**Background**

We run security patrols in airport halls. Since the epidemic, officers have also had to pick out travellers with a fever, which puts them close to the people who may be ill. We need a wheeled patrol robot that screens passers-by for raised temperature, keeps watch all round and speaks to people. We will lease about 100 a year to airports and their police.

**Goals**

- Measure up to ten people at once from 5 m, within 0.5 °C.
- Watch and record all sides, and aim at one person without moving off.
- Patrol at 1.5 m/s or more.
- Run 8 hours on a charge, at an average of 150 W from 48 V.
- Let a technician change the battery on site with hand tools.

**Constraints**

- Size: at most 1,050 mm long, 850 mm wide and 1,500 mm high in any pose. Mass: at most 120 kg, for van tail lifts.
- It turns round within a 1.5 m corridor.
- It drives both ways on 1:12 ramps, and stands on a 10 degree loading ramp without power.
- It crosses 20 mm door thresholds.
- From full speed it stops within 1 m, also down a 1:12 ramp.
- It clamps a person with no more than 200 N, in either direction.
- It stays upright when pushed with 150 N near its top from any side.
- Emergency stop to ISO 13850.
- Halls with wet-cleaned floors, and forecourts in light rain.
- It charges at our existing docks. These have three sprung contacts one above the other, 20 mm apart, the middle one 215 mm above the floor, on a low arm 0.35 m out from the wall.
- Build cost: at most EUR 15,000 at 100 a year. Processes and suppliers are open.

# The design

## What the hall asks of the chassis

I budget 90 kg, but size everything for 102 kg, my sum of the pieces with wiring. I estimate the centre of mass at 158 mm behind the drive axle and 417 mm up. Both figures need weighing.

- **Hold on 10 degrees:** 1,001 N × sin 10° × 0.215 m / 2 = 18.7 N m a wheel.
- **Climb 1:12:** 8.9 N m, plus 3.2 N m of rolling drag.
- **Drive wheel on a 20 mm step:** 342 N × 0.215 m × 0.42 = 31 N m, briefly.
- **Casters on that step:** 316 N × 0.73 = 230 N of push. Casters of 125 mm would need 340 N, above the 279 N of rated thrust, so I take 210 mm.
- **Shock on the casters:** three times 316 N, about 950 N.

## Which wheels drive, and what covers them

| Choice | Taken | Rejected, and why |
|---|---|---|
| Steering | Two driven wheels in front, two casters behind | Four steered wheels: four more actuators to pay for |
| Rear support | Casters on a rocking beam, 4 degrees each way | Fixed casters: a drive wheel can lift on an uneven floor |
| Motors | Upright, on right-angle reducers | In line: motor, brake and encoder are 158 mm long, with 137 mm from the middle to the axle housing |
| Body | Folded aluminium sheet on a steel tube frame | Moulded shell: its tools would be spread over only 100 robots a year |
| Head axes | Self-locking worms | Spur gears: the tilt axis would need a brake |

The rear corner is 654 mm from the middle of the axle, so the robot sweeps 1.31 m as it turns on the spot. A tail bumper 112 mm deep and as wide as the deck's end would bring that to 1.52 m. The beam lets each caster rise or fall 15 mm.

## Driving, and stopping without tipping

Each 400 W motor gives 1.27 N m at 3,000 rpm. Through 40:1 the wheel turns at 75 rpm, which on a 430 mm tyre is 1.69 m/s. The drivers allow 30 N m rated and 60 peak. The reducer is rated 40 and 64.

Hard braking lifts the casters at 9.81 × 158 / 417 = 3.7 m/s². The 15 kg battery therefore lies in the tail, 483 mm behind the axle. Braking is limited to 33 N m a wheel, or 3.0 m/s², which takes 0.47 m. The spring brakes give 0.8 × 40 = 32 N m. Two rollers under the nose, 49 mm off the floor, catch the robot if it is pushed forward.

A 25 mm axle runs in two 6205 bearings 35 mm apart. A threefold shock of 1,030 N at the wheel loads the outer one with 1,030 × 74.5 / 35 = 2.2 kN, well below its static rating of about 7.8 kN. A clamp sleeve joins axle and reducer, and its keys only back it up.

The rails over the casters are 30 × 30 × 2 tube. Half the caster shock, 475 N, acts where the casters trail, 245 mm behind the nearest posts, and bends each with about 62 MPa.

## Touching people

Sonars and floor sensors slow the robot to 0.25 m/s near people and edges. From there it stops in 10 mm. The sprung bumper has 25 mm of travel, which leaves about 58 ms for relay and driver, or 43 ms down 1:12. If they take the 0.1 s I allow elsewhere, it runs out of travel, and creeping must slow to 0.17 m/s. Its two springs press with 147 N at full travel.

The tail has sonars but no touch edge. I limit reverse torque to 14 N m a wheel, a push of 130 N. But at 0.25 m/s the robot carries 3.2 J, which takes 16 mm of give at 200 N, and the tail has none. It needs a sprung touch bumper like the nose's, within the 112 mm of length left and clear of the casters, the sensors' beams and the dock's arm. Its height, the seats of its rods beside the battery, and an input on the safety relay, whose bumper and tail plugs are full, are still to be worked out.

The stop button first brakes the wheels. After 0.8 s it cuts the drives, and the spring brakes close.

## A head that looks all round

The thermal camera and a zoom camera sit in two pods at 1,182 mm. Pan is endless through a slip ring; tilt is 90 degrees each way. Four fixed cameras below the head record all sides but for two strips behind the antennas.

Both axes use the same type of worm unit: stepper, 2:1 belt and 40:1 worm. It gives 0.17 × 80 × 0.4 = 5.4 N m, of which I use 4, or 5 at peak. The tilting parts weigh about 4 kg, and would need 2 N m if they were 50 mm out of balance. Swinging about 5 kg at 130 mm radius up to 60 degrees/s in 0.2 s takes 0.44 N m. The worm's lead angle is 4.8 degrees, below the 7 degrees of friction that 40 % efficiency implies, so it holds at rest without current; creep under vibration is to be tested.

The wiper blade presses with 0.9 N at 52 mm. Even at a friction of 1 that is 0.05 N m, against the gearmotor's 0.1.

The column is a 150 × 3 tube. A 150 N push on the head bends it with only 2 MPa; the camera ring and the cables set its diameter.

## Made without expensive tools

| Pieces | Material | Process, and what it asks of the shape |
|---|---|---|
| Frame tubes | S235 steel | Sawn square, drilled, welded |
| Frame plates | S235 steel | Laser cut; tapped where thick enough |
| Body, cowl, lid, bumper carrier | 5052-H32, 2 mm | Laser cut, folded at a 2 mm inner radius |
| Axles, couplings | C45 steel | Turned, keyways milled or broached |
| Axle housings | 6061-T6 | Turned, both bearing seats in one chucking |
| Rims | A356 | Sand cast, then turned |
| Camera ring, head shells, pods | A356 | Investment cast; only seats and holes are machined |
| Worms, worm wheels | 42CrMo4, phosphor bronze | Turned and hardened; turned and hobbed |
| Lidar hood, wiper case, terminal cover | PA12 | Printed from nylon powder |
| Charging block | Flame-retardant polycarbonate | Milled from plate |

Weldments stray, so the body has 9 mm holes for its M5 screws, with shims. The column's flange has one dowel hole and one slot, as welding shifts their pitch.

I buy motors, reducers, casters, tyres, lidar, cameras, computers, drivers, battery and safety relay. Two circuit boards are made to order.

## Power and cables

The battery holds 48 V × 30 Ah = 1,440 Wh. Electronics, lamps and safety relay take about 108 W, or 120 W through a converter of 90 % efficiency. That leaves 30 W for driving, sound and the wheel brakes, so the average speed that 150 W allows is to be tested. At a steady 1.5 m/s drag alone takes 2 × 3.2 / 0.215 × 1.5 = 45 W, so I ask the buyer: may a patrol average less than 1 m/s, or is a larger, heavier pack wanted?

Cables run inside the column and through the hollow pan and tilt shafts. Each driver has its own safety cable, whose lines permit motion only while they carry 12 V, so a broken wire stops or restricts the robot. Three charging strips lie sunk between ribs at the dock's height.

## Order of assembly and service

1. Weld and coat the frame, body, cowl and lid.
2. Fit casters, bumper, axle units and motors; add drivers and computers from below.
3. Lower the body over the frame.
4. Put battery and electronics tray in through the hatch, then fit the wheels.
5. Add column, cowl, lidar and the head, which is built on the bench.
6. Plug in the leads, close the lid, and calibrate against a blackbody.

Battery and tray each lift out alone. Changing a reducer takes off the wheels, column, battery, tray and body; I accept that for a one-piece shell.

## Check against the brief

| Target | Verdict |
|---|---|
| Ten people, 5 m, 0.5 °C | Not shown. Thermal cores commonly stray by 2 °C, so a blackbody in view has to be added; pixels per face and width of view are to be worked out, then tested |
| Watch all sides, aim at one | Aiming met: endless pan. Four 110 degree cameras overlap all round, but each antenna hides 5 degrees from the rear one; the antennas must move |
| 1.5 m/s | Met on a clear floor: 1.69 m/s; within 1.5 m of people or obstacles ahead it creeps |
| 8 h at 150 W, 48 V | Met with a new pack: 8 h takes 1,200 of 1,440 Wh, so a pack aged below 83 % misses it and must be replaced before that. **Missed on a patrol at a steady 1.5 m/s**, which takes 120 + 45 = 165 W before the motors' losses, until the buyer settles its speed or the pack; a slower one is to be tested |
| Battery change on site | Met: the pack's 180 × 400 mm plate passes the 420 × 430 mm hatch |
| 1,050 × 850 × 1,500 mm | Met: 938 × 668 × 1,254 mm, and at most 1,050 mm long with the tail bumper; 1,322 mm high at the worst tilt, and 748 mm wide with both casters turned outward |
| 120 kg | Met: 90 kg budget, 102 kg in my sums, which leaves 18 kg, far more than the tail bumper needs |
| 1.5 m corridor | Met, if it turns off centre: within 0.3 m of a wall the tail sonars bar a backward wheel, so the turn takes about 1.34 m, and no more with the tail bumper if the sonars stay where they are |
| 1:12 both ways | Forward met: 12.1 of 30 N m. In reverse a steady climb takes 12.1 of 14 N m; starting there, while the casters swing round, is to be tested |
| Stand on 10 degrees | Met on torque: 18.7 of 32 N m; grip to be tested |
| 20 mm thresholds | Forward met on torque; grip on a wet edge to be tested. **Missed in reverse:** 130 N lifts the casters over only 3 to 5 mm from rest, so its route program must turn it round to cross nose first |
| Stop within 1 m | 0.64 m level and 0.82 m down 1:12, with 0.1 s to react; to be tested wet, where it needs a grip of 0.33 |
| Clamping 200 N | 147 N forward if relay and driver react in 43 ms, to be tested; 130 N in reverse, but about 183 N backing down 1:12, on a drag I only estimate, until the tail bumper stops the drive. **Missed in a knock from the hard tail** until it has its touch bumper; that knock is then to be tested |
| 150 N at the head | To be tested. I estimate 190 N to overturn it sideways, or about 160 N with the casters swung inward, so their spacing must be worked out first; 126 N forward at the very top already lifts the casters, short of the 150, but the nose rollers catch the robot at 15 degrees of lean. Its centre of mass is then still 0.26 m behind them, so it takes 1,001 × 0.26 / 1.23 = 212 N to overturn it. A sudden push swings it harder onto the rollers, and belongs in the test |
| ISO 13850 | To be assessed, with the performance level of relay and drivers; the button still needs its yellow background |
| Wet floors, light rain | To be tested; I claim no IP rating |
| Existing docks | Met in place: strips 20 mm apart, the middle one at 215 mm. Voltage, current and contact order aren't in the brief; I ask the buyer for them |
| EUR 15,000 | Not costed; the bought units need quotes before release. Folded sheet, sawn tube, one type of worm unit and bought drives serve it |

The model that follows doesn't have the tail bumper yet, nor the blackbody, the moved antennas or the stop button's yellow background. These, the casters' spacing and the buyer's answers on pack and dock hold up its release.

design.py (build123d, millimetres) builds the pieces and their assembly, and ends with product, the parts list, where each made piece names the folder of its shop programs. Its other words: bodies: what moves as one, the first standing still; joins: how the copies of a body hold; joints: a tree, each at 0 in the pose drawn; stops: copies that meet at the end of a range; loops: pins that close a linkage; couples: gears, screws, belts and cables; rolls: how it runs on the floor; springs: their two ends; order: each copy with the way it comes from, and how far; show: about six seconds of the product at work; along: threaded on before the wire is fixed; yearly: how many are made in a year; spec: the ratings, loads, sizes and flows of such a product; drives: what moves each axis; tools: tool points with their payload; harnesses: wires and cables with their ends, holds and runs, cut to length. Part 1 of 6:

FILE: design.py
"""Fever-screening patrol robot: x forward, y left, origin on the floor under the drive axle."""

import math
from collections import namedtuple
from functools import partial

from build123d import *


UP, DOWN = (0, 0, 1), (0, 0, -1)
FORE, AFT = (1, 0, 0), (-1, 0, 0)
LEFT, RIGHT = (0, 1, 0), (0, -1, 0)
SIDES = (1, -1)
PITCH = {2: 0.4, 3: 0.5, 4: 0.7, 5: 0.8, 6: 1, 8: 1.25, 12: 1.75, 16: 2}
CLEAR = {2: 2.4, 3: 3.4, 4: 4.5, 5: 5.5, 6: 6.6, 8: 9}
CLINCH = {3: (4.2, 6.3), 4: (5.4, 7.9), 5: (6.4, 8.7)}  # shank, body

# Axes
AXLE_Z, WHEEL_Y = 215, 290
CASTER_X, CASTER_Y, CASTER_R, TRAIL, CASTER_TOP = -445, 214, 105, 55, 250
ROCK_Z, ROCK = 276, 4
COLUMN_X, TILT_Z, POD_Y = -40, 1182, 130
STROKE = 25  # of the bumper

# Body, of folded sheet
SKIN = 2
EDGE_BREAK = 0.3  # on open cut edges of sheet that is too large to tumble; edge=0 gives the piece as the laser leaves it
DECK_Z, DECK_Y, DECK_FRONT, DECK_CORNER, DECK_REAR, DECK_REAR_Y = 518, 300, 115, -545, -610, 235
SKIRT, FENDER_X = 36, 190
NOSE_X, NOSE_Y, NOSE_TOP, NOSE_LOW = 262, 240, 384, 213
SILL_Z, ARCH_Z = 160, 245
CHIN_X = 238  # the sides' front edges slant back toward this place on the sill
RELIEF_X, RELIEF_Z = 234, 185  # sides and guards stand back, so that one end of the bumper reaches its rod's stop
HIP_FROM, HIP_TO, HIP_Y, HIP_END = -227, -293, 270, -535
ARCH_FROM, ARCH_TO = -278, -352  # the arch begins ahead of the hip's bend, clear of a reversed caster on its buffer
ARCH_BEND_Z = SILL_Z + (ARCH_Z - SILL_Z) * (HIP_TO - ARCH_FROM) / (ARCH_TO - ARCH_FROM)
TAIL_X, TAIL_Y, TAIL_SEAM = -590, 215, 190
HATCH_X, HATCH, HATCH_R = -369, (420, 430), 25  # the battery and the tray come out through it
MUDGUARD_X, MUDGUARD_Z, MOUNT_HOLE, SHELF_X, SHELF_Z = -262, 354, 26, 192, 228
FOAM = 6  # the seals between body and frame, which are squeezed by a quarter to a third
AXLE_SLOT, GAITER = 76, (64.7, 140, 3)  # the gaiter is stretched 5 % onto the axle housing, and covers the slot
BODY_GAP, BODY_HOLE = 1.5, 9  # shims and wide holes take up what the two weldments stray
ROOF_Z, EAVE_Z, SEAM_X, LID_FLAT, COWL_FLAT = 590, 565, -131, 200, 90
PROW_SIDE, PROW_FOOT, PROW_TOP = (-16, DECK_Y), (84, 72), (58, 55)
LUG_W, LUG_LEG, LUG_HOLE = 20, 26, 16
COVER_GAP, COVER_HOLE, COVER_WASHER = 2, 8, 1.6  # shims and wide holes let lid and cowl stray 2 every way
SIDE_SCREW_X, LID_SCREW_X, PROW_SCREW_Y = (SEAM_X + 11, SEAM_X - 11), (-320, -515), 90
PODIUM_Z, PODIUM_X, PODIUM_Y, BACKING_T = 505, 238, 56, 8
GUARD_SCREWS = [(222, 178), (198, 178)]  # x and z; they hold the body too
LAMP_Y, SPEAKER_Y, LAMP_Z, SPEAKER_EARS = 172, 112, 290, 70
VENT_X, VENT_Z, VENT_W = -172, 420, 100
VENT_WALL = [(-116, NOSE_Y - SKIN), (-116, 222), (-240, 222), (-275, 238), (-395, 238), (-395, HIP_Y - SKIN)]  # x and y
FAN_X, FAN_Z, FAN_T, FAN_HOLES, VENT_DRAINS = -340, 465, 25, 71.5, [(-300, 254), (-384, 254)]
KEY_AT = (-450, HIP_Y, 425)
HIP_SONAR_X, REAR_SONAR_Z = -362, 328
TAIL_SONAR_Y = 130  # their flat beams pass over the dock
SONAR_PORT, CHARGE_PORT, HIP_PORT = (-500, 245), (-545, 220), (-438, 494)  # grommets in the mudguard (x, y) and the hips (x, z)
CHARGE_Z, CHARGE_BLOCK, CHARGE_FIXING = 215, (140, 70, 15), (124, 52)
TERMINAL_COVER, CHARGE_LEAD_Y = (108, 68, 16), 32
STRIP, STRIP_PITCH, STRIP_SCREWS, STRIP_SUNK = (100, 14, 4), 20, 80, 6  # ribs stand 2 above the strips
TERMINAL_X, TERMINAL_NUT, TERMINAL_HOLE, RING_T = 24, 12, 9, 0.8

# Fittings on the lid and cowl
ANTENNA_X, ANTENNA_Y, ANTENNA_L = -314, 150, 565
FLASHER_X, FLASHER_Y, FLASHER, FLASHER_STUDS = -492, 110, (104, 190, 34), 130
FLASHER_STEPS = (7, 18)  # tops of the black base and of the bright rim
GNSS_AT, WHIP_AT, PROBE_AT = (-375, 0), (-422, -70), (-32, 122)
ROUTER_AT, ROUTER_SCREWS = (-222, 27), [(a * 36, b * 63) for a in SIDES for b in SIDES]
ROUTER_H = 28
STOP_AT, RESET_AT = (-180, 138), (-232, 178)  # behind the column

# Frame of square tube
TUBE, TUBE_WALL, TUBE_R, PLATE = 30, 2, 3, 6
RAIL_Y, RAIL_Z, WAIST_Z = 185, 150, 335
NOSE_TUBE_X, BACK_X, POST_X, CRADLE = 205, -255, (85, -125), 50
RAIL_LOW, RAIL_TOP, RAIL_OUT = RAIL_Z - TUBE / 2, RAIL_Z + TUBE / 2, RAIL_Y + TUBE / 2
PEDESTAL_T, FLOOR_T = 8, 2
PEDESTAL_Z = DECK_Z - SKIN - PEDESTAL_T
WAIST_END, FRAME_BACK = TAIL_X + SKIN + BODY_GAP + PLATE, BACK_X - TUBE / 2
TUBE_LENGTH = {
    "Low rail": NOSE_TUBE_X - BACK_X,
    "Nose tube": 2 * (NOSE_Y - SKIN - BODY_GAP - PLATE),
    "Cross tube": 2 * RAIL_Y - TUBE,
    "Post": PEDESTAL_Z - RAIL_TOP,
    "Short post": WAIST_Z - RAIL_Z - TUBE,
    "Waist rail": POST_X[1] - TUBE / 2 - WAIST_END,
}
TAB_HOLES = [(x - NOSE_TUBE_X, z - RAIL_Z) for x, z in GUARD_SCREWS]
FLOOR_Z, FLOOR_BACK, FLOOR_FRONT = RAIL_TOP + FLOOR_T, -48, NOSE_TUBE_X + 3
DECK_SCREWS = [(x, s * y) for x, y in ((-118, 140), (20, 105)) for s in SIDES]
BAY_X, BAY, BELLY_T, BELLY_SCREWS = 114, (146, 250), 3, [(x, s * 138) for x in (40, 128) for s in SIDES]
RIVET_NUT_D, RIVET_NUT_HEAD = 9, 0.4
BEAM, BEAM_WALL, BEAM_L, SLEEVE_D, SLEEVE_L, PIN_D = 40, 2, 500, 28, 52, 16
PIN_HEAD, PIN_HEAD_T, PIN_FLATS = 24, 6, 19
CASTER_PLATE, CASTER_HOLES, CASTER_PLATE_T = (104, 84), (80, 60), 5
WAIST_TOP = WAIST_Z + TUBE / 2
BULKHEAD_X, BULKHEAD_Y, BULKHEAD_SCREW_Z = FRAME_BACK - RIVET_NUT_HEAD, 253.5, (190, 295)
SILL_T, SILL_TOP, SILL_FRONT, SILL_DRAINS = 1.5, SILL_Z - 4.5, NOSE_TUBE_X - 18, (-70, 70)
ROLLER_Z, ROLLER_D, ROLLER_W = 74, 50, 22  # the anti-tip rollers clear a 40 step and the foot of a 15 degree ramp
BAFFLE_X, BAFFLE_Y, BAFFLE_WING, BAFFLE_SWEEP, SONAR_Z = NOSE_TUBE_X + 11, 175, 52, 15, 196
BAFFLE_TOP, BAFFLE_STEP = SHELF_Z - BODY_GAP, 191  # above the body tabs its wings reach out to the sides

# Bumper
BUMPER_X, BUMPER_Y, BUMPER_H, BUMPER_FLANGE, ROD_Y = 300, 280, 58, 28, 145
BUSH_D, BUSH_FACE = 18, NOSE_TUBE_X + TUBE / 2 + 4
SPRING_D, SPRING_WIRE, SPRING_COILS, SPRING_FREE = 22, 2, 9, 86
SPRING_FITTED = BUMPER_X - SKIN - BUSH_FACE
CUSHION_T, ROD_SPIGOT, ROD_KEY, ROD_KEY_L = 3, 10, 4, 5  # a hexagon key in its end holds the rod against its lock nut
ROD_END = BUMPER_X - SKIN - CUSHION_T
DROP_X, DROP_Y, EDGE_LEAD_Y, STRIP_RISE = 283, (-170, -118), -95, 6

# Floor sensors, which watch the floor just outside the wheels' tracks: place of their screws, and their aim in degrees
EYE, EYE_NOSE, EYE_HOLES = (20, 32, 12), 4, 25.4
EYE_LEAD = (-10, EYE[1] / 2, 0)
LOOK_Y, LOOK_Z, LOOK_REACH, LOOK_DOWN, LOOK_OUT, LOOK_PORT_Z = 145, 205, 29, 15, 12, 175  # 990 ahead of the axle, at y 315
TRACK_Y, TRACK_Z, TRACK_OUT, TRACK_NOTCH = 260, 143, 25, 236  # 292 ahead of the axle, at y 327
ASTERN_X, ASTERN_Z, ASTERN_AFT = -485, 493, 25  # behind the deck's skirt; 215 behind the casters

# Drive, measured outward from the middle of the robot
MOTOR_Y, MOTOR_SEAT, MOTOR_PCD, REDUCER_FACE, REDUCER_PCD, DRIVE_RATIO = 50, 62, 70, 137, 75, 40
HOUSING_D, HOUSING_PCD, HOUSING_SEAT, HOUSING_FLANGE = 88, 104, RAIL_OUT + PLATE, 10
AXLE_BEARINGS, AXLE_COLLAR, HUB_FROM, HUB_TO = (208, 243), 258, 272, 300
HUB_WASHER_D, HUB_WASHER_T, HOUSING_NOSE = 50, 4, 68
AXLE_SHOULDER = HUB_FROM - HUB_WASHER_T
COUPLING_FROM, COUPLING_L, COUPLING_D, REDUCER_KEY, STUB_KEY, STUB_KEY_L, HUB_KEY = 144.5, 55, 42, 157.5, 186.5, 22, 285.5
CLAMP_X, CLAMP_SEAT, CLAMP_SLIT, CLAMP_BORE, CLAMP_SCREWS = -13, 7, 2, 11, (7, 19.5, 35.5, 48)
KEYWAYS = [(STUB_KEY, 5, STUB_KEY_L, 5), (HUB_KEY, 8, 25, 8.5)]  # DIN 6885: middle, width, length, floor
COUPLING_KEYWAY, RIM_KEYWAY = 10.3, 15.8
STATOR_L, BRAKE_L, LEVER_Z = 92, 38, 26

# Hand release of the wheel brakes: one rod links both levers, and its knob lies inside the body, by the hatch
RELEASE_ARM, RELEASE_SWING, RELEASE_Z, RELEASE_BAR, RELEASE_OVER, KNOB_Y, KNOB_STEM = 55, 28, 458, 12, 12, -35, 48
RELEASE_X, RELEASE_SIDE = (-RELEASE_ARM * f(math.radians(RELEASE_SWING / 2)) for f in (math.cos, math.sin))
RELEASE_L = 2 * (MOTOR_Y + RELEASE_OVER)

# Wheel
TYRE_W, RIM_R, RIM_HALF, RIM_INSIDE = 88, 140, 34, 112
BEAD_R, BED_HALF, WELL_DEPTH = 126.6, 27.5, 9  # tyre bed of the ISO 4249-3 rim 10 x 2.15
WELL_R = BEAD_R - WELL_DEPTH
SPOKES, SPOKE_TURN, SPOKE_BACK, CAP_D, DISC_PCD = 8, 22, 17, 68, 88

# Battery and electronics. The pack lies over the casters, where it keeps them down under braking
BATTERY_X, BATTERY, BATTERY_INSERTS, BATTERY_SCREW_X, BOSS_H = -483, (180, 320, 190), (130, 270), (-553, -413), 12
BATTERY_Z = WAIST_TOP + BOSS_H + BELLY_T
COMPUTER_X, COMPUTER_Z, COMPUTER_SCREW_X = -146, RAIL_LOW - RIVET_NUT_HEAD, (-225, -80)
TRAY_X, TRAY, TRAY_T, MOUNT_X, MOUNT_D, MOUNT_H = -276, (222, 400), 3, (-175, -360), 20, 15
TRAY_Z = WAIST_TOP + RIVET_NUT_HEAD + MOUNT_H + TRAY_T
Unit = namedtuple("Unit", "x y turn size")
COMPUTER_UNITS = {
    "Computer": Unit(COMPUTER_X, 85, 0, (130, 140, 55)),
    "Recorder": Unit(COMPUTER_X, -85, 0, (130, 120, 42)),
}
TRAY_UNITS = {
    "Ethernet switch": Unit(-354, -85, 90, (130, 66, 28)),
    "Converter": Unit(-354, 85, 90, (120, 66, 36)),
    "Safety relay": Unit(-240, -140, 0, (100, 45, 50)),
    "Amplifier": Unit(-240, 123, 0, (100, 50, 30)),
    "Fuse box": Unit(-250, 175, 0, (70, 46, 30)),
}
BELLY_UNITS = {
    "Left driver": Unit(BAY_X, 85, 0, (110, 76, 36)),
    "Right driver": Unit(BAY_X, -85, 0, (110, 76, 36)),
    "Contactor": Unit(140, 0, 90, (56, 50, 58)),
    "Inertial unit": Unit(85, 0, 90, (44, 36, 18)),
}
EAR, EAR_T, TIE_MOUNT_H = 8, 2, 5
BASE_BOARD, BASE_BOARD_X, BASE_BOARD_HOLES = (120, 190), -240, [(x, y) for x in (-55, 55) for y in (-90, 0, 90)]
HEAD_BOARD, HEAD_BOARD_Z, HEAD_BOARD_HOLES = (120, 76), 1155, [(x, y) for x in (-55, 55) for y in (-30, 20)]
BOARD_T, SPACER_H = 1.6, 10

# Sockets on top of the bought units: plug, and place from the unit's middle; their pins run along y.
# The battery has them on its front, below its top edge
BATTERY_FRONT = Plane((BATTERY[0] / 2, 0, BATTERY[2]), DOWN, FORE)
SOCKETS = {
    "Battery": {"main": ("XT60", 60, 70), "charge": ("MR60", 60, 105), "key": ("JST XH 2", 60, 140), "data": ("JST XH 3", 60, -110)},
    "Fuse box": {"battery": ("ferrule 2", 24, -10), "drives": ("ferrule 2", 0, 10), "converter": ("ferrule 2", -24, -10),
                 "dock": ("ferrule 3", -24, 10), "charge": ("ferrule 3", 24, 10)},
    "Contactor": {"in": ("ferrule 2", -14, -8), "left": ("ferrule 2", 14, 14), "right": ("ferrule 2", 14, -14), "coil": ("JST XH 4", 0, -20)},
    "Inertial unit": {"usb": ("micro USB", 0, -8)},
    **{f"{side} driver": {"motor": ("MR60", -42, 0), "brake": ("JST XH 4", -26, 0), "encoder": ("JST XH 6", -12, 0),
                          "can": ("JST XH 3", 4, 20), "can on": ("JST XH 3", 4, -20), "safety": ("JST XH 8", 22, 0), "supply": ("XT60", 44, 0)}
       for side in ("Left", "Right")},
    "Computer": {"supply": ("JST VH 2", 52, 55), "serial": ("JST XH 3", 52, 35), "lan": ("RJ45", 20, -5), "audio": ("USB-A", 14, 55),
                 "can": ("JST XH 3", 50, -58), "usb": ("USB-A", 20, -55)},
    "Recorder": {"supply": ("JST VH 2", 52, -48), "lan": ("RJ45", 24, -45), **{f"video {k + 1}": ("SMA", 50, 14 * k + 5) for k in range(4)}},
    "Ethernet switch": {"supply": ("JST XH 2", 22, -54), "computer": ("RJ45", -16, -30), "router": ("RJ45", -16, 5), "recorder": ("RJ45", -16, 40),
                        "lidar": ("RJ45", 16, -30), "thermal": ("RJ45", 16, 5), "zoom": ("RJ45", 16, 40)},
    "Converter": {"in": ("ferrule 2", 18, 48), "out": ("ferrule 2", 0, 12)},
    "Safety relay": {"supply": ("ferrule 3", -42, 6), "left tail": ("JST PH 9", -30, 8), "right tail": ("JST PH 9", -18, -8), "stop": ("JST XH 6", -6, 10),
                     "coil": ("JST XH 4", -6, -13), "left": ("JST XH 8", 6, 8), "right": ("JST XH 8", 18, -8), "ahead": ("JST PH 15", 30, 3), "bumper": ("JST PH 14", 42, 0)},
    "Amplifier": {"supply": ("JST XH 2", -20, -14), "usb": ("micro USB", -40, -10), "speakers": ("JST XH 4", 20, 14), "microphones": ("JST PH 4", 38, -14)},
    "Router": {"left": ("SMA", -10, 44), "right": ("SMA", -10, -44), "gnss": ("SMA", -34, 0), "wifi": ("SMA", -34, -16),
               "supply": ("Micro-Fit 2", -30, 18), "lan": ("RJ45", 10, -22)},
}
TERMINAL_PITCH = 8
MOUTHS = {"XT60": (15.9, 8.6, 8.2), "MR60": (19.4, 8.4, 8.2), "RJ45": (13.9, 13.4, 13.2), "USB-A": (16.4, 8.4, 12.2), "micro USB": (11.4, 7.4, 6.2),
          "SMA": (8.4, 8.4, 4.2), "JST VH 2": (8.3, 8.9, 7.2), "JST GH 6": (9.2, 4.6, 3.2), "Micro-Fit 2": (4.3, 7.3, 6.2),
          **{f"JST XH {n}": (2.5 * n + 2.7, 6.1, 5.2) for n in (2, 3, 4, 6, 8)}, **{f"JST PH {n}": (2 * n + 2.2, 4.9, 4.7) for n in (4, 9, 14, 15)}}

# Nets on the boards' connectors, from pin 1 on
THERMAL_LAN, ZOOM_LAN = ([f"{camera}_{line}" for line in ("TXP", "TXN", "RXP", "RXN")] for camera in ("IR", "HD"))
BUS, COILS, ENCODER, HOME = ["BUS_A", "BUS_B"], ["COIL_1A", "COIL_1B", "COIL_2A", "COIL_2B"], ["+5V", "GND", "ENC_A", "ENC_B"], ["GND", "HOME"]
BASE_PINS = {
    "J1": ["GND", "+12V"], "J2": ["V_RECORDER", "GND"], "J3": ["V_COMPUTER", "GND"], "J4": [*BUS, "GND"], "J5": ["V_SWITCH", "GND"],
    "J6": ["V_AUDIO", "GND"], "J7": ["V_LIGHTS", "FAN"], "J8": ["V_SAFETY", "GND", "STOPPED"],
    "J9": [*BUS, "GND"], "J10": ["V_LIGHTS", "LAMPS"] * 2, "J11": ["PROBE", "GND"],
    "J12": [*COILS, *ENCODER, "V_SENSORS", *HOME], "J13": ["V_HEAD", "GND", *BUS], "J14": ["V_LID", "RED", "V_LID", "BLUE", "V_LID", "GND"],
}
HEAD_PINS = {
    "J1": ["+12V", "GND", *BUS, *THERMAL_LAN, *ZOOM_LAN], "J2": ["+12V", "GND", *THERMAL_LAN, "+12V", "GND", *ZOOM_LAN, "WIPER_A", "WIPER_B"],
    "J3": [*COILS, *ENCODER], "J4": ["+12V", *HOME],
}

# Column
COLUMN_D, COLUMN_WALL, COLUMN_TOP, FLANGE_D, FLANGE_T, FLANGE_PCD, CABLE_WAY = 150, 3, 865, 224, 8, 200, 80
COLLAR_D, COLLAR_H = COLUMN_D + 2 * (COVER_GAP + SKIN), 50
DOWEL_SLOT = 2  # one dowel locates the flange; the other clocks it in a slot, as welding shifts their pitch
HEAD_D, LENS_Z, LENS_D, RING_BORE, SPIGOT_D, SPIGOT_L = 156, 922, 36, 142, 144.2, 20
COLUMN_MOUTH, COLUMN_MOUTH_L = SPIGOT_D + 0.3, SPIGOT_L + 1  # bored, as the tube's own bore strays
CAMERA_TURNS, MICROPHONE_TURNS = (0, 90, 180, 270), (-45, 135)
LENS_SUNK, LENS_SEAT_D, LENS_BARREL, LENS_SCREWS = 3, LENS_D + 0.5, 20, 28
FLARE_Z, FOOT_Z, FOOT, FOOT_R, FOOT_T, FOOT_HOLES = 977, 1011, 166, 20, 8, 132

# Lidar
LIDAR_X, LIDAR_Z, LIDAR_D, LIDAR_H, LIDAR_WINDOW, LIDAR_DOWELS = 183, 708, 103, 90, (8, 60), 88.9
MAST_D, MAST_WALL, MAST_TOP, MAST_PCD, MAST_PORT_Z, HOOD_LEG = 90, 3, 697, 56, 645, 22
SEAT_PLUG = 14

# Worm unit, the same for pan and tilt
MODULE, TEETH, WORM_PITCH_D, WORM_HALF, WHEEL_HALF, BACKLASH = 1.5, 40, 18, 12, 6, 0.2
LEAD = math.pi * MODULE
LEAD_ANGLE = math.degrees(math.atan(MODULE / WORM_PITCH_D))
WORM_ROOT_W = LEAD / 2 - 2.5 * MODULE * math.tan(math.radians(20))
CENTRES = (MODULE * TEETH + WORM_PITCH_D) / 2
BRACKET_HALF, BRACKET_GAP, BRACKET_W, BRACKET_TOP, BRACKET_WEB, BRACKET_LOW, BRACKET_R = 26, 20, 28, 22, 12, -23, 5.5
BRACKET_SCREWS, PLATE_SCREWS, SENSOR_Z = (-12, 12), [(y, -18) for y in (-8, 8)], 16
WORM_SEAT, HUB_SCREW_Z = 21.99, 15  # F608 bearings, 22 M7; clearance C3, as both rings are pressed
BRACKET_DOWEL_Y, FLAG_R, SENSOR_GAP, SENSOR_L, SENSOR_PITCH = 9, 21.5, 0.5, 32, 0.5  # the flag pin faces the home sensor at 0 degrees
TILT_STOP_R, TILT_STOP_TURNS = 20.5, (14.5, 165.5)  # the flag pin meets these pins 3 degrees past each end of the tilt
BELT_CENTRES, PULLEY_X, PULLEY_TEETH, NEMA17, MOTOR_PLATE_T = 45.7, 29.5, (32, 16), 31, 3

# Head
PAN_Z = FOOT_Z + FOOT_T
PAN_ROOF, PAN_SEAM, PAN_BEARINGS, PAN_COLLAR, PAN_PCD, PAN_FLANGE_PCD = 1057, 1063, (1060, 1077), 1084, 150, 48
PAN_SPACER_Z, PAN_SPACER_L, PAN_SPACER_LAND = PAN_BEARINGS[0] + 7, 10, 1.5  # both spacers are faced to one length within 0.02
PAN_WHEEL_Z = PAN_ROOF - BRACKET_TOP
SHELL_Z, TABLE_Z, TABLE_T = 1086, 1110, 6
CROWN, CROWN_R, SHELL_WALL, SHELL_SCREW_Z, SHELL_SCREW_X = (144, 136), 30, 3.5, 1096, 22
SHELL_SEAM, SHELL_PORT = 0.5, 24
CHEEK_Y, CHEEK_T, CHEEK_W, CHEEK_SCREWS, TILT_BEARING_Y, TILT_HALF = 46, 19, 56, (-12, 12), 49, 85
CHEEK_DOWELS, FOOT_DOWEL_TURN, FLANGE_DOWEL_TURN = (-22, 22), 165, 60
TABLE_SPIGOT, SHELL_PLAY = 150.7, 0.15  # the shells are milled inside, to this play on the turntable and on each cheek
SHELL_POCKET, SHELL_POCKET_Z, SHELL_POCKET_R = (CHEEK_W / 2 + 1.5, 2 * (CHEEK_Y + CHEEK_T + SHELL_PLAY), 92), -10, 6.5
SHELL_SEAT, SHELL_SEAT_L = TABLE_SPIGOT + 2 * SHELL_PLAY, TABLE_Z - SHELL_Z + 0.5
SHAFT_PORT_Y, SHAFT_PORT = -14, (30, 10)  # cable window of the tilt shaft
CHEEK_BORE = 31.99  # 6804 bearing and lip seal, 32 M7; clearance C3, as both rings are pressed
SLIP_PCD = 19
POD_D, POD_BORE, POD_REAR, POD_FRONT, BOSS_D, BOSS_X, POD_SET_X = 96, 88, -125, 88, 70, 61, 55
SHIELD_R, SHIELD_T, SHIELD_RISE, SHIELD_SKIRT, SHIELD_WRAP, SHIELD_SCREWS = 51.5, 1.5, 6, 34, 140, (-47, 27)
BEZEL_L, BEZEL_SCREW, BEZEL_SEAL, WINDOW_D, WINDOW_T = 16, 5.5, 12, 52, 3
POD_SEAT = POD_FRONT - BEZEL_L
SHIELD_BACK, SHIELD_FRONT, SHIELD_PEAK = POD_REAR - 2, POD_FRONT - 10, 24
SHIELD_SIDE = [(SHIELD_BACK, SHIELD_RISE), (SHIELD_BACK + 6, -SHIELD_SKIRT), (SHIELD_FRONT - 12, -SHIELD_SKIRT), (SHIELD_FRONT, SHIELD_RISE)]
SLED_T, SLED_W, SLED_DROP, SLED_SCREWS, CAMERA_SCREWS = 3, 28, 25, [(x, -35) for x in (-7, 7)], (-40, -65)
WIPER_R, WIPER_TURN, WIPER_PARK, WIPER_SWEEP, WIPER_SCREWS, WIPER_PORT, WIPER_T = 58, -60, 212, 55, (22, 32), 44, 0.5
WIPER_WALL, WIPER_HUB_T, ARM_Z, ARM_SCREWS, ARM_LIFT, BLADE_X, BLADE_L = 3.5, 5, 6, (7, 13), 0.4, 52, 50
TILT_WHEEL_Y, POD_STEP_Y, POD_SEAL_Y = CHEEK_Y - BRACKET_TOP, 79, 82.5  # on the thinner end, the O-ring clears the set screw holes

# Flats under the set screws, as the side and the place along the shaft
FLAT_R, FLAT_W = 9.2, 7
FLATS = {
    "Pan shaft": {180: [PAN_WHEEL_Z + HUB_SCREW_Z]},
    "Tilt shaft": {side: [s * (POD_Y - POD_SET_X) for s in SIDES] + [TILT_WHEEL_Y + HUB_SCREW_Z] * (side == 270) for side in (90, 270)},
}


def polar(radius, angle, z=0):
    return (radius * math.cos(math.radians(angle)), radius * math.sin(math.radians(angle)), z)


def circle_of(diameter, count, start=0):
    return [polar(diameter / 2, start + k * 360 / count)[:2] for k in range(count)]


def corners_of(length, width):
    return [(a * length / 2, b * width / 2) for a in SIDES for b in SIDES]


def stepped(start, *steps, bore=False, edge=0.5):
    """Points (diameter, z) of a turned outline from (diameter, end) steps, with every standing edge chamfered."""
    way, points = (-1 if bore else 1), []
    for k, (d, end) in enumerate(steps):
        for z, inward, other in ((start, 1, k - 1), (end, -1, k + 1)):
            stands = not 0 <= other < len(steps) or way * (d - steps[other][0]) > 2 * edge
            points += [(d - way * 2 * edge, z), (d, z + inward * edge)][::inward] if stands else [(d, z)]
        start = end
    return points


# Turned pieces: outline, bore, and grooves as (root diameter, diameter at the mouth, from, to).
# Grooves for circlips and spiral rings are to DIN 471 and DIN 472, bearing seats k6 and H7.
Turned = namedtuple("Turned", "outside bore grooves", defaults=((), ()))
PLUG_D = MAST_D - 2 * MAST_WALL - 0.3
ROD_STOP = NOSE_TUBE_X - TUBE / 2
ROD_TIP = ROD_STOP - 16
PIN_GRIP = 2 * CRADLE - TUBE
TURNED = {
    "Axle": Turned(
        stepped(173, (15.98, 200), (25.01, AXLE_COLLAR), (32, AXLE_SHOULDER), (24.98, HUB_TO - 1), (16, 326)),
        grooves=[(23.9, 25.01, AXLE_BEARINGS[0] - 1.3, AXLE_BEARINGS[0]), (13, 16, HUB_TO - 1, HUB_TO + 2.5)]),
    "Axle housing": Turned(
        stepped(REDUCER_FACE, (HOUSING_D - 0.3, HOUSING_SEAT), (118, HOUSING_SEAT + HOUSING_FLANGE), (HOUSING_NOSE, AXLE_SHOULDER - 1)),
        stepped(REDUCER_FACE, (60, RAIL_OUT), (45, AXLE_BEARINGS[0]), (52, AXLE_SHOULDER - 1), bore=True),
        [(55, 52, AXLE_COLLAR, AXLE_COLLAR + 2.15)]),
    "Axle spacer": Turned(stepped(0, (51.8, 20)), stepped(0, (45, 20), bore=True)),
    "Hub washer": Turned(stepped(0, (HUB_WASHER_D, HUB_WASHER_T), edge=0.3), stepped(0, (25.2, HUB_WASHER_T), bore=True)),
    "Battery boss": Turned(stepped(0, (MOUNT_D, BOSS_H))),
    "Coupling": Turned(stepped(0, (COUPLING_D, COUPLING_L)), stepped(0, (16, COUPLING_L), bore=True)),
    # A sliding fit on an O-ring; a blade goes into the 2 mm gap under the brim
    "Hub cap": Turned([(43, -10), (43.9, -9), (43.9, 0), (CAP_D - 12, 0), (CAP_D - 12, 2), (CAP_D - 1, 2), (CAP_D, 2.5), (CAP_D, 4), (CAP_D - 8, 8)],
                      [(37, -10), (36, -9.5), (36, 5)], [(40.7, 43.9, -7, -4.2)]),
    "Beam sleeve": Turned(stepped(0, (SLEEVE_D - 0.2, SLEEVE_L)), stepped(0, (20, SLEEVE_L), bore=True)),
    "Beam bush": Turned(stepped(-2.4, (28, 0), (20.07, 18)), stepped(-2.4, (PIN_D + 0.06, 18), bore=True)),
    "Beam pin": Turned(stepped(-PIN_HEAD_T, (PIN_HEAD, 0), (PIN_D - 0.07, PIN_GRIP - 0.5), (12, PIN_GRIP + 19)),
                       grooves=[(9.4, 12, PIN_GRIP - 0.5, PIN_GRIP + 2.3)]),
    "Bumper bush": Turned(stepped(0, (26, 4), (BUSH_D + 0.08, 33.8)), stepped(0, (12, 33.8), bore=True)),
    "Bumper rod": Turned(stepped(ROD_TIP, (8, ROD_STOP), (11.8, BUSH_FACE + STROKE), (16, ROD_END), (ROD_SPIGOT, BUMPER_X)),
                         grooves=[(6.2, 8, ROD_STOP - 2, ROD_STOP)]),
    "Mast foot": Turned(stepped(0, (PLUG_D, 20)), stepped(0, (36, 20), bore=True)),
    "Lidar seat": Turned(stepped(-SEAT_PLUG, (PLUG_D, 0), (LIDAR_D, LIDAR_Z - MAST_TOP))),
    "Pan base": Turned(
        stepped(PAN_Z, (HEAD_D, PAN_SEAM), (62, 1096)),
        stepped(PAN_Z, (144, PAN_ROOF), (43.5, PAN_BEARINGS[0]), (47, 1096), bore=True),
        [(49.5, 47, PAN_COLLAR, PAN_COLLAR + 1.85)]),
    "Pan spacer": Turned(stepped(0, (46.8, PAN_SPACER_L), edge=0.3), stepped(0, (43, PAN_SPACER_L), bore=True, edge=0.3)),
    # Its lands touch the inner rings only; its belly centres it in the outer spacer until the shaft enters
    "Pan inner spacer": Turned(stepped(0, (38, PAN_SPACER_LAND), (42.2, PAN_SPACER_L - PAN_SPACER_LAND), (38, PAN_SPACER_L), edge=0.3),
                               stepped(0, (35.2, PAN_SPACER_L), bore=True, edge=0.3)),
    "Pan shaft": Turned(
        stepped(1027, (19.98, 1054), (35.01, PAN_COLLAR), (38, 1097), (62, TABLE_Z - TABLE_T), (29.96, TABLE_Z - 2)),
        stepped(1027, (14, TABLE_Z - 2), bore=True),
        [(33, 35.01, PAN_BEARINGS[0] - 1.6, PAN_BEARINGS[0])]),
    "Turntable": Turned(
        stepped(PAN_SEAM + 2, (160, SHELL_Z), (TABLE_SPIGOT, TABLE_Z), edge=1),
        stepped(PAN_SEAM + 2, (138, TABLE_Z - TABLE_T), (30, TABLE_Z), bore=True)),
    "Tilt shaft": Turned(
        stepped(-TILT_HALF, (17.95, -POD_STEP_Y), (19.97, -TILT_BEARING_Y - 7.5), (20.005, TILT_BEARING_Y + 7.5), (19.97, POD_STEP_Y), (17.95, TILT_HALF)),
        stepped(-TILT_HALF, (12, TILT_HALF), bore=True),
        [(19, 20.005, z, z + 1.3) for z in (-TILT_BEARING_Y - 8.3, TILT_BEARING_Y + 7)]
        + [(15.7, 17.95, s * POD_SEAL_Y - 1.1, s * POD_SEAL_Y + 1.1) for s in SIDES]),
    "Worm": Turned(
        stepped(-31, (8.005, -20.5), (12, -WORM_HALF), (WORM_PITCH_D + 2 * MODULE, WORM_HALF), (12, 20.5), (8.005, 44)),
        grooves=[(7, 8.005, -28.5, -27.5), (7, 8.005, 27.5, 28.5)]),
    "Worm wheel": Turned(
        [(MODULE * (TEETH + 2), -WHEEL_HALF), (MODULE * (TEETH + 2), WHEEL_HALF), (34, WHEEL_HALF), (34, 18.5), (33, 19)],
        stepped(-WHEEL_HALF, (20.03, 19), bore=True)),
    "Bezel": Turned(stepped(-BEZEL_L, (POD_BORE - 0.1, 0)), stepped(-BEZEL_L, (40, -WINDOW_T), (WINDOW_D + 0.3, 0), bore=True, edge=0.2),
                    [(84.9, POD_BORE - 0.1, -BEZEL_SEAL - 1.4, -BEZEL_SEAL + 1.4)]),
}
RIM_BED = [(2 * r, z) for r, z in [(RIM_R, -RIM_HALF), (RIM_R, -BED_HALF), (BEAD_R, -BED_HALF), (BEAD_R, -18), (WELL_R, -9),
                                   (WELL_R, 3), (BEAD_R, 12), (BEAD_R, BED_HALF), (RIM_R, BED_HALF), (RIM_R, RIM_HALF)]]
RIM_BARREL = [(244, -RIM_HALF), (240, -19), (2 * RIM_INSIDE + 1, -12), (2 * RIM_INSIDE, SPOKE_BACK), (242, 27), (254, RIM_HALF)]
RIM_HUB = [(CAP_D - 10, HUB_FROM - WHEEL_Y), (CAP_D + 2, SPOKE_BACK), (CAP_D, RIM_HALF - 2)]
RIM_BORE = stepped(HUB_FROM - WHEEL_Y, (25, HUB_TO - WHEEL_Y), (44, RIM_HALF - 2), bore=True)

# Drilled holes. A blind tapped hole is drilled three pitches past its thread.
Drilled = namedtuple("Drilled", "at along d depth kind sink blind pitch", defaults=("plain", 0, False, None))


def tapped(at, along, size, depth, blind=False, pitch=None):
    return Drilled(at, along, size, depth, "tap", 0, blind, pitch or PITCH[size])


def dowel_seat(at, along, size, depth, blind=False):
    """The hole that slides onto a dowel, with a lead-in."""
    return Drilled(at, along, size + 0.05, depth, "plain", size + 0.7, blind)


def sunk(at, along, size, depth):
    """Clearance hole with a countersink for an ISO 10642 head."""
    return Drilled(at, along, CLEAR[size], depth, "plain", round(2.24 * size + 0.04, 1))


def radial(diameter, angle, z):
    return polar(diameter / 2, angle, z), polar(-1, angle)


COLUMN_FOOT = DECK_Z + FLANGE_T
COLUMN_SCREW_Z, DIAGONALS = COLUMN_TOP - SPIGOT_L / 2, (45, 135, 225, 315)
MAST_SCREWS = [(a, PODIUM_Z + 12) for a in (0, 120, 240)] + [(a, MAST_TOP - 8) for a in (60, 180, 300)]
LENS_SEATS = [Plane(polar(HEAD_D / 2 - LENS_SUNK, a, LENS_Z - COLUMN_TOP), polar(1, a + 90), polar(1, a)) for a in CAMERA_TURNS + MICROPHONE_TURNS]


def ears(units):
    return [(u.x + x, u.y + y) for u in units.values() for x, y in circle_of(u.size[0] + 2 * EAR, 2, u.turn)]


POD_STEP_X = POD_Y - POD_STEP_Y - 0.2
POD_SOCKET = [(20, BOSS_X, POD_STEP_X, 0.6), (18, POD_STEP_X, 42, 0.9)]  # for the tilt shaft: diameter, mouth, floor, lead-in
POD_HOLES = [
    *[Drilled((POD_SET_X, 0, s * BOSS_D / 2), (0, 0, -s), 6, 13, blind=True) for s in SIDES],
    *[tapped((POD_SET_X, 0, s * 22), (0, 0, -s), 5, 13) for s in SIDES],
    *[tapped((-SHIELD_R, 0, z), FORE, 3, 4.3, True) for z in SHIELD_SCREWS],
    *[sunk(*radial(POD_D, a, POD_FRONT - BEZEL_SCREW), 3, 4.5) for a in (90, 270)],
]
HOLES = {
    "Nose tube": [Drilled((TUBE / 2, 0, TUBE_LENGTH["Nose tube"] / 2 + s * ROD_Y), AFT, BUSH_D, TUBE, "ream") for s in SIDES],
    "Low rail": [Drilled((-TUBE / 2, 0, x - FRAME_BACK), FORE, RIVET_NUT_D, TUBE_WALL) for x in COMPUTER_SCREW_X],
    "Short post": [Drilled((-TUBE / 2, 0, z - RAIL_TOP), FORE, RIVET_NUT_D, TUBE_WALL) for z in BULKHEAD_SCREW_Z],
    "Waist rail": [*[Drilled((TUBE / 2, 0, x - WAIST_END), AFT, RIVET_NUT_D, TUBE_WALL) for x in MOUNT_X],
                   Drilled((-TUBE / 2, 0, CASTER_X - WAIST_END), FORE, RIVET_NUT_D, TUBE_WALL)],
    "Drive plate": [tapped((x, y, PLATE), DOWN, 6, PLATE) for x, y in circle_of(HOUSING_PCD, 6)],
    "Pedestal": [*[tapped((COLUMN_X + x, y, PEDESTAL_T), DOWN, 8, PEDESTAL_T) for x, y in circle_of(FLANGE_PCD, 6, 30)],
                 *[tapped((x, y, PEDESTAL_T), DOWN, 5, PEDESTAL_T) for x, y in DECK_SCREWS],
                 *[Drilled((COLUMN_X + x, y, PEDESTAL_T), DOWN, 6, PEDESTAL_T, "ream") for x, y in circle_of(FLANGE_PCD, 2, FLANGE_DOWEL_TURN)]],
    "Column flange": [dowel_seat((x, y, 0), UP, 6, FLANGE_T) for x, y in circle_of(FLANGE_PCD, 2, FLANGE_DOWEL_TURN)],
    "Podium plate": [tapped((x, y, BACKING_T), DOWN, 5, BACKING_T) for x, y in circle_of(MAST_PCD, 3, 60)],
    "Body tab": [tapped((x, y, PLATE / 2), DOWN, 5, PLATE) for x, y in TAB_HOLES],
    "Pivot lug": [Drilled((0, 0, PLATE), DOWN, PIN_D, PLATE, "ream")],
    "Caster beam": [Drilled((BEAM / 2, 0, BEAM_L / 2), AFT, SLEEVE_D, BEAM)],
    "Axle housing": [*[Drilled((x, y, HOUSING_SEAT + HOUSING_FLANGE), DOWN, CLEAR[6], HOUSING_FLANGE) for x, y in circle_of(HOUSING_PCD, 6, 30)],
                     *[tapped((x, y, REDUCER_FACE), UP, 5, 12, True) for x, y in circle_of(REDUCER_PCD, 4, 45)],
                     *[Drilled((CLAMP_X, HOUSING_D / 2, COUPLING_FROM + z), RIGHT, CLAMP_BORE, 22) for z in CLAMP_SCREWS[:2]]],
    "Coupling": [*[Drilled((CLAMP_X, CLAMP_SEAT, z), RIGHT, CLEAR[6], CLAMP_SEAT) for z in CLAMP_SCREWS],
                 *[tapped((CLAMP_X, 0, z), RIGHT, 6, COUPLING_D / 2) for z in CLAMP_SCREWS]],
    "Release rod": [*[Drilled((RELEASE_BAR / 2, 0, RELEASE_L / 2 + s * MOTOR_Y), AFT, 6.2, RELEASE_BAR) for s in SIDES],
                    tapped((0, -RELEASE_BAR / 2, RELEASE_L / 2 + KNOB_Y), LEFT, 6, RELEASE_BAR)],
    "Battery boss": [tapped((0, 0, BOSS_H), DOWN, 6, BOSS_H)],
    "Rim": [*[tapped((x, y, SPOKE_BACK), UP, 3, 8, True) for x, y in circle_of(DISC_PCD, 4, SPOKE_TURN)],
            Drilled(*radial(2 * WELL_R, 90, -3), 8, 6.5)],  # the tyre is filled through it
    "Bumper rod": [tapped((0, 0, BUMPER_X), DOWN, 6, 13, True), Drilled((0, 0, ROD_TIP), UP, ROD_KEY + 0.1, ROD_KEY_L + 2, sink=ROD_KEY + 0.8, blind=True)],
    "Charge block": [*[tapped((x, y, CHARGE_BLOCK[2]), DOWN, 4, CHARGE_BLOCK[2]) for x, y in corners_of(*CHARGE_FIXING) + circle_of(CHARGE_FIXING[0], 2)],
                     *[Drilled((x, k * STRIP_PITCH, CHARGE_BLOCK[2]), DOWN, d, CHARGE_BLOCK[2]) for k in (-1, 0, 1)
                       for x, d in ((TERMINAL_X, TERMINAL_HOLE), *[(s * STRIP_SCREWS / 2, CLEAR[4]) for s in SIDES])]],
    "Charge strip": [sunk((x, 0, STRIP[2]), DOWN, 4, STRIP[2]) for x in (TERMINAL_X, STRIP_SCREWS / 2, -STRIP_SCREWS / 2)],
    "Column": [sunk(*radial(COLUMN_D, a, COLUMN_SCREW_Z - DECK_Z), 4, 3.5) for a in DIAGONALS],
    "Camera ring": [*[tapped(*radial(SPIGOT_D, a, -SPIGOT_L / 2), 4, 6.5) for a in DIAGONALS],
                    *[Drilled(seat.origin, -seat.z_dir, LENS_BARREL + 0.2, 5, sink=LENS_BARREL + 1) for seat in LENS_SEATS],
                    *[tapped(seat.origin + seat.x_dir * s * LENS_SCREWS / 2, -seat.z_dir, 3, 6) for seat in LENS_SEATS for s in SIDES],
                    *[dowel_seat((x, y, FOOT_Z - COLUMN_TOP), DOWN, 3, 7, True) for x, y in circle_of(PAN_PCD, 2, FOOT_DOWEL_TURN)],
                    *[tapped((x, y, FOOT_Z - COLUMN_TOP), DOWN, 6, 10, True) for x, y in corners_of(FOOT_HOLES, FOOT_HOLES)]],
    "Mast": [*[sunk(*radial(MAST_D, a, z - PODIUM_Z), 4, 3.5) for a, z in MAST_SCREWS],
             Drilled(*radial(MAST_D, 180, MAST_PORT_Z - PODIUM_Z), 22, 5)],
    "Mast foot": [*[Drilled((x, y, 20), DOWN, CLEAR[5], 20) for x, y in circle_of(MAST_PCD, 3, 60)],
                  *[tapped(*radial(PLUG_D, a, z - PODIUM_Z), 4, 10, True) for a, z in MAST_SCREWS[:3]]],
    "Lidar seat": [Drilled((0, 0, LIDAR_Z - MAST_TOP), DOWN, 6.8, 25),
                   *[Drilled((0, s * LIDAR_DOWELS / 2, LIDAR_Z - MAST_TOP), DOWN, 4, LIDAR_Z - MAST_TOP, "ream") for s in SIDES],
                   *[tapped(*radial(PLUG_D, a, z - MAST_TOP), 4, 10, True) for a, z in MAST_SCREWS[3:]],
                   *[tapped(*radial(LIDAR_D, 180 + s * HOOD_LEG, 5.5), 3, 8, True) for s in SIDES]],
    "Head foot": [*[sunk((x, y, 0), UP, 3, FOOT_T) for x, y in circle_of(PAN_PCD, 6, 15)],
                  *[tapped((x, y, FOOT_T), DOWN, 2, FOOT_T) for x, y in circle_of(SLIP_PCD, 3, 30)],
                  *[Drilled((x, y, FOOT_T), DOWN, CLEAR[6], FOOT_T) for x, y in corners_of(FOOT_HOLES, FOOT_HOLES)],
                  *[Drilled((x, y, FOOT_T), DOWN, 3, FOOT_T, "ream") for x, y in circle_of(PAN_PCD, 2, FOOT_DOWEL_TURN)]],
    "Pan base": [*[tapped((x, y, PAN_Z), UP, 3, 9, True) for x, y in circle_of(PAN_PCD, 6, 15)],
                 *[Drilled((x, CENTRES, PAN_SEAM), DOWN, CLEAR[4], PAN_SEAM - PAN_ROOF) for x in BRACKET_SCREWS],
                 tapped(*radial(HEAD_D, 180, PAN_WHEEL_Z + HUB_SCREW_Z), 8, 6.5),
                 *[dowel_seat((x, y, PAN_Z), UP, 3, 7, True) for x, y in circle_of(PAN_PCD, 2, FOOT_DOWEL_TURN)],
                 *[dowel_seat((x, CENTRES + BRACKET_DOWEL_Y, PAN_ROOF), UP, 4, PAN_SEAM - PAN_ROOF) for x in BRACKET_SCREWS]],
    "Pan shaft": [tapped((x, y, TABLE_Z - TABLE_T), DOWN, 4, 7) for x, y in circle_of(PAN_FLANGE_PCD, 4, 45)],
    "Turntable": [*[Drilled((x, y, TABLE_Z), DOWN, CLEAR[4], TABLE_T) for x, y in circle_of(PAN_FLANGE_PCD, 4, 45)],
                  *[Drilled((x, s * (CHEEK_Y + 9), TABLE_Z), DOWN, CLEAR[5], TABLE_T) for x in CHEEK_SCREWS for s in SIDES],
                  *[tapped(*radial(TABLE_SPIGOT, a, SHELL_SCREW_Z), 3, 6.8) for a in DIAGONALS],
                  *[Drilled((x, s * (CHEEK_Y + 9), TABLE_Z), DOWN, 4, TABLE_T, "ream") for x in CHEEK_DOWELS for s in SIDES]],
    "Cheek": [*[Drilled((x, -CENTRES, CHEEK_T), DOWN, CLEAR[4], CHEEK_T) for x in BRACKET_SCREWS],
              *[tapped((s * SHELL_SCREW_X, 0, CHEEK_T), DOWN, 3, 6, True) for s in SIDES],
              *[tapped((x, TABLE_Z - TILT_Z, 9), LEFT, 5, 12, True) for x in CHEEK_SCREWS],
              *[tapped((s * CHEEK_W / 2, HEAD_BOARD_Z + y - TILT_Z, 9), (-s, 0, 0), 3, 7, True) for s in SIDES for _, y in HEAD_BOARD_HOLES[:2]],
              *[dowel_seat((x, TABLE_Z - TILT_Z, 9), LEFT, 4, 7, True) for x in CHEEK_DOWELS],
              *[dowel_seat((x, -CENTRES - BRACKET_DOWEL_Y, 0), UP, 4, 7, True) for x in BRACKET_SCREWS],
              *[Drilled(polar(TILT_STOP_R, a), UP, 4, 8, "ream", blind=True) for a in TILT_STOP_TURNS]],
    "Worm bracket": [*[tapped((x, 0, BRACKET_TOP), DOWN, 4, BRACKET_TOP - BRACKET_WEB) for x in BRACKET_SCREWS],
                     *[tapped((BRACKET_HALF, y, z), AFT, 3, BRACKET_HALF - BRACKET_GAP) for y, z in PLATE_SCREWS],
                     tapped((0, BRACKET_W / 2, SENSOR_Z), RIGHT, 5, BRACKET_W, pitch=SENSOR_PITCH),
                     *[Drilled((x, BRACKET_DOWEL_Y, BRACKET_TOP), DOWN, 4, BRACKET_TOP - BRACKET_WEB, "ream") for x in BRACKET_SCREWS]],
    "Worm wheel": [tapped(*radial(34, 180, HUB_SCREW_Z), 5, 7.6), Drilled(*radial(34, 90, SENSOR_Z), 4, 7.4, "ream")],
    "Head shell": [*[sunk(*radial(HEAD_D + 0.8, s * 45, SHELL_SCREW_Z - TILT_Z), 3, 3.5) for s in SIDES],
                   *[sunk((SHELL_SCREW_X, s * CROWN[1] / 2, 0), (0, -s, 0), 3, SHELL_WALL) for s in SIDES]],
    "Thermal pod": POD_HOLES,
    "Camera pod": [*POD_HOLES, *[tapped(*radial(POD_D, WIPER_TURN, z), 3, 4.5) for z in WIPER_SCREWS],
                   Drilled(*radial(POD_D, WIPER_TURN, WIPER_PORT), 8, 5.5)],
    "Bezel": [*[tapped(*radial(POD_BORE - 0.1, a, -BEZEL_SCREW), 3, 7, True) for a in (90, 270)],
              *[tapped((x, y, -BEZEL_L), UP, 3, 6, True) for x, y in SLED_SCREWS]],
    "Sled": [Drilled((x, y, -BEZEL_L), DOWN, CLEAR[3], SLED_T) for x, y in SLED_SCREWS],

    "Wiper hub": [Drilled((0, 0, WIPER_HUB_T), DOWN, 3.05, WIPER_HUB_T), tapped((-6, 0, WIPER_HUB_T / 2), FORE, 3, 5.9),
                  *[tapped((x, 0, WIPER_HUB_T), DOWN, 2, WIPER_HUB_T) for x in ARM_SCREWS]],
}


# ---------------------------------------------------------------- features used by many pieces


def at(point, z=UP, x=None):
    return Plane(origin=point, x_dir=x, z_dir=z).location


def rod(diameter, start, end, place=Location()):
    return Solid.make_cylinder(diameter / 2, end - start, Plane.XY.offset(start)).moved(place)


def block(x, y, z):
    return Solid.make_box(x[1] - x[0], y[1] - y[0], z[1] - z[0], Plane((x[0], y[0], z[0])))


def half_section(points):
    """Face to revolve about z, from (diameter, z) points."""
    return Face(Wire.make_polygon([(d / 2, 0, z) for d, z in points]))


def drills(name):
    """What the drills, taps and countersinks take out of a piece."""
    tools = []
    for hole in HOLES[name]:
        d, depth = hole.d, hole.depth
        points = [(0, 0), (hole.sink, 0), (d, (hole.sink - d) / 2)] if hole.sink else [(0, 0), (d, 0)]
        points.append((d, depth))
        if hole.blind and hole.kind == "tap":
            d, depth = d - hole.pitch, depth + 3 * hole.pitch
            points += [(d, hole.depth), (d, depth)]
        points.append((0, depth + 0.3 * d * hole.blind))
        tools.append(Solid.revolve(half_section(points), 360, Axis.Z).moved(at(hole.at, hole.along)))
    return tools


def turned(name):
    """A lathe piece: its revolved section, then its grooves, flats and holes."""
    outside, bore, grooves = TURNED[name]
    start, end = outside[0][1], outside[-1][1]
    closed = [] if bore and bore[-1][1] == end else [(0, end), (0, bore[-1][1] if bore else start)]
    with BuildPart() as piece:
        revolve(half_section([*outside, *closed, *bore[::-1]]), Axis.Z)
        for root, mouth, low, high in grooves:
            past = mouth + math.copysign(0.2, mouth - root)
            revolve(half_section([(root, low), (past, low), (past, high), (root, high)]), Axis.Z, mode=Mode.SUBTRACT)
        for side, places in FLATS.get(name, {}).items():
            add([block((FLAT_R, 12), (-6, 6), (z - FLAT_W / 2, z + FLAT_W / 2)) for z in places], rotation=(0, 0, side), mode=Mode.SUBTRACT)
        if name in HOLES:
            add(drills(name), mode=Mode.SUBTRACT)
    return piece.part


def folded(facets, outward, thickness=SKIN, edge=0):
    """Flanges and bends of a sheet whose outer face runs over the given facets.

    Each facet hangs on the first earlier one that shares an edge with it, by a bend with an inner
    radius of one thickness. Other shared edges are weld seams. outward is the first facet's normal.
    edge is the chamfer on both faces of each flange's cut edges, and round the ends of sharp bends.
    """
    loops = [[Vector(p) for p in facet] for facet in facets]
    edges = lambda loop: list(zip(loop, loop[1:] + loop[:1]))
    normal = lambda loop: sum((a.cross(b) for a, b in edges(loop)), Vector()).normalized()
    if normal(loops[0]).dot(Vector(outward)) < 0:
        loops[0].reverse()
    meetings = []
    for child in range(1, len(loops)):
        shared = [(k, a, b) for k in range(child) for a, b in edges(loops[k]) if a in loops[child] and b in loops[child]]
        if shared[0][1:] in edges(loops[child]):
            loops[child].reverse()
        meetings += [(k, child, a, b, n == 0) for n, (k, a, b) in enumerate(shared)]
    normals, faces, bends = [normal(loop) for loop in loops], [Face(Wire.make_polygon(loop)) for loop in loops], []
    for parent, child, a, b, bent in meetings:
        along = (b - a).normalized()
        angle = math.atan2(normals[parent].cross(normals[child]).dot(along), normals[parent].dot(normals[child]))
        radius = 2 * thickness if angle > 0 else thickness
        setback = radius * math.tan(abs(angle) / 2) if bent else thickness * math.tan(abs(angle) / 2) + 0.2
        inwards = normals[parent].cross(along), along.cross(normals[child])
        for k, inward in zip((parent, child), inwards):
            p, q = a - along * 12, b + along * 12
            strip = Face(Wire.make_polygon([p - inward * 12, q - inward * 12, q + inward * setback, p + inward * setback]))
            faces[k] = (faces[k] - strip).faces().sort_by(SortBy.AREA)[-1]
        if bent:
            bends.append((parent, child, a, b, along, inwards, angle, radius, setback))
    solids = [Solid.extrude(face, n * -thickness) for face, n in zip(faces, normals)]
    if edge:
        roots = [(k, a + inward * setback, inward) for *flanges, a, _, _, inwards, _, _, setback in bends for k, inward in zip(flanges, inwards)]
        for k, flange in enumerate(solids):
            free = lambda e: all(abs((e.center() - root).dot(inward)) > 1e-3 for n, root, inward in roots if n == k)
            cut = [e for e in flange.edges() if e.length > 1.5 * thickness and free(e)]
            solids[k] = flange.chamfer(edge, None, cut) if cut else flange
    for parent, child, a, b, along, inwards, angle, radius, setback in bends:
        spans = [[(Vector(v) - a).dot(along) for v in faces[k].vertices() if abs((Vector(v) - a).dot(inward) - setback) < 1e-4]
                 for k, inward in zip((parent, child), inwards)]
        relief = [0.75 * thickness * (sum(end in other[2:4] for other in bends) > 1) for end in (a, b)]
        p, q = (a + inwards[0] * setback + along * s for s in (max(map(min, spans)) + relief[0], min(map(max, spans)) - relief[1]))
        depth = normals[parent] * -thickness
        axis = Axis(p - normals[parent] * math.copysign(radius, angle), along * math.copysign(1, angle))
        bend = Solid.revolve(Face(Wire.make_polygon([p, q, q + depth, p + depth])), math.degrees(abs(angle)), axis)
        solids.append(bend.chamfer(edge, None, bend.edges().filter_by(GeomType.CIRCLE)) if edge and abs(angle) > math.radians(60) else bend)
    return solids[0].fuse(*solids[1:], tol=1e-5)


# ---------------------------------------------------------------- body

SLOPE = (DECK_Z - NOSE_TOP) / (NOSE_X - DECK_FRONT)
PROW_NORMAL = (Vector(*PROW_SIDE) - Vector(*PROW_FOOT)).cross(Vector(*PROW_TOP, ROOF_Z) - Vector(*PROW_FOOT, DECK_Z)).normalized()
COWL_NORMAL = Vector(0, ROOF_Z - EAVE_Z, DECK_Y - COWL_FLAT).normalized()


def on_slope(x, y, under=0):
    return (x, y, DECK_Z - SLOPE * (x - DECK_FRONT) - under * math.hypot(1, SLOPE))


def on_prow(y, z):
    n = PROW_NORMAL
    return (PROW_FOOT[0] - (n.Y * (abs(y) - PROW_FOOT[1]) + n.Z * (z - DECK_Z)) / n.X, y, z)
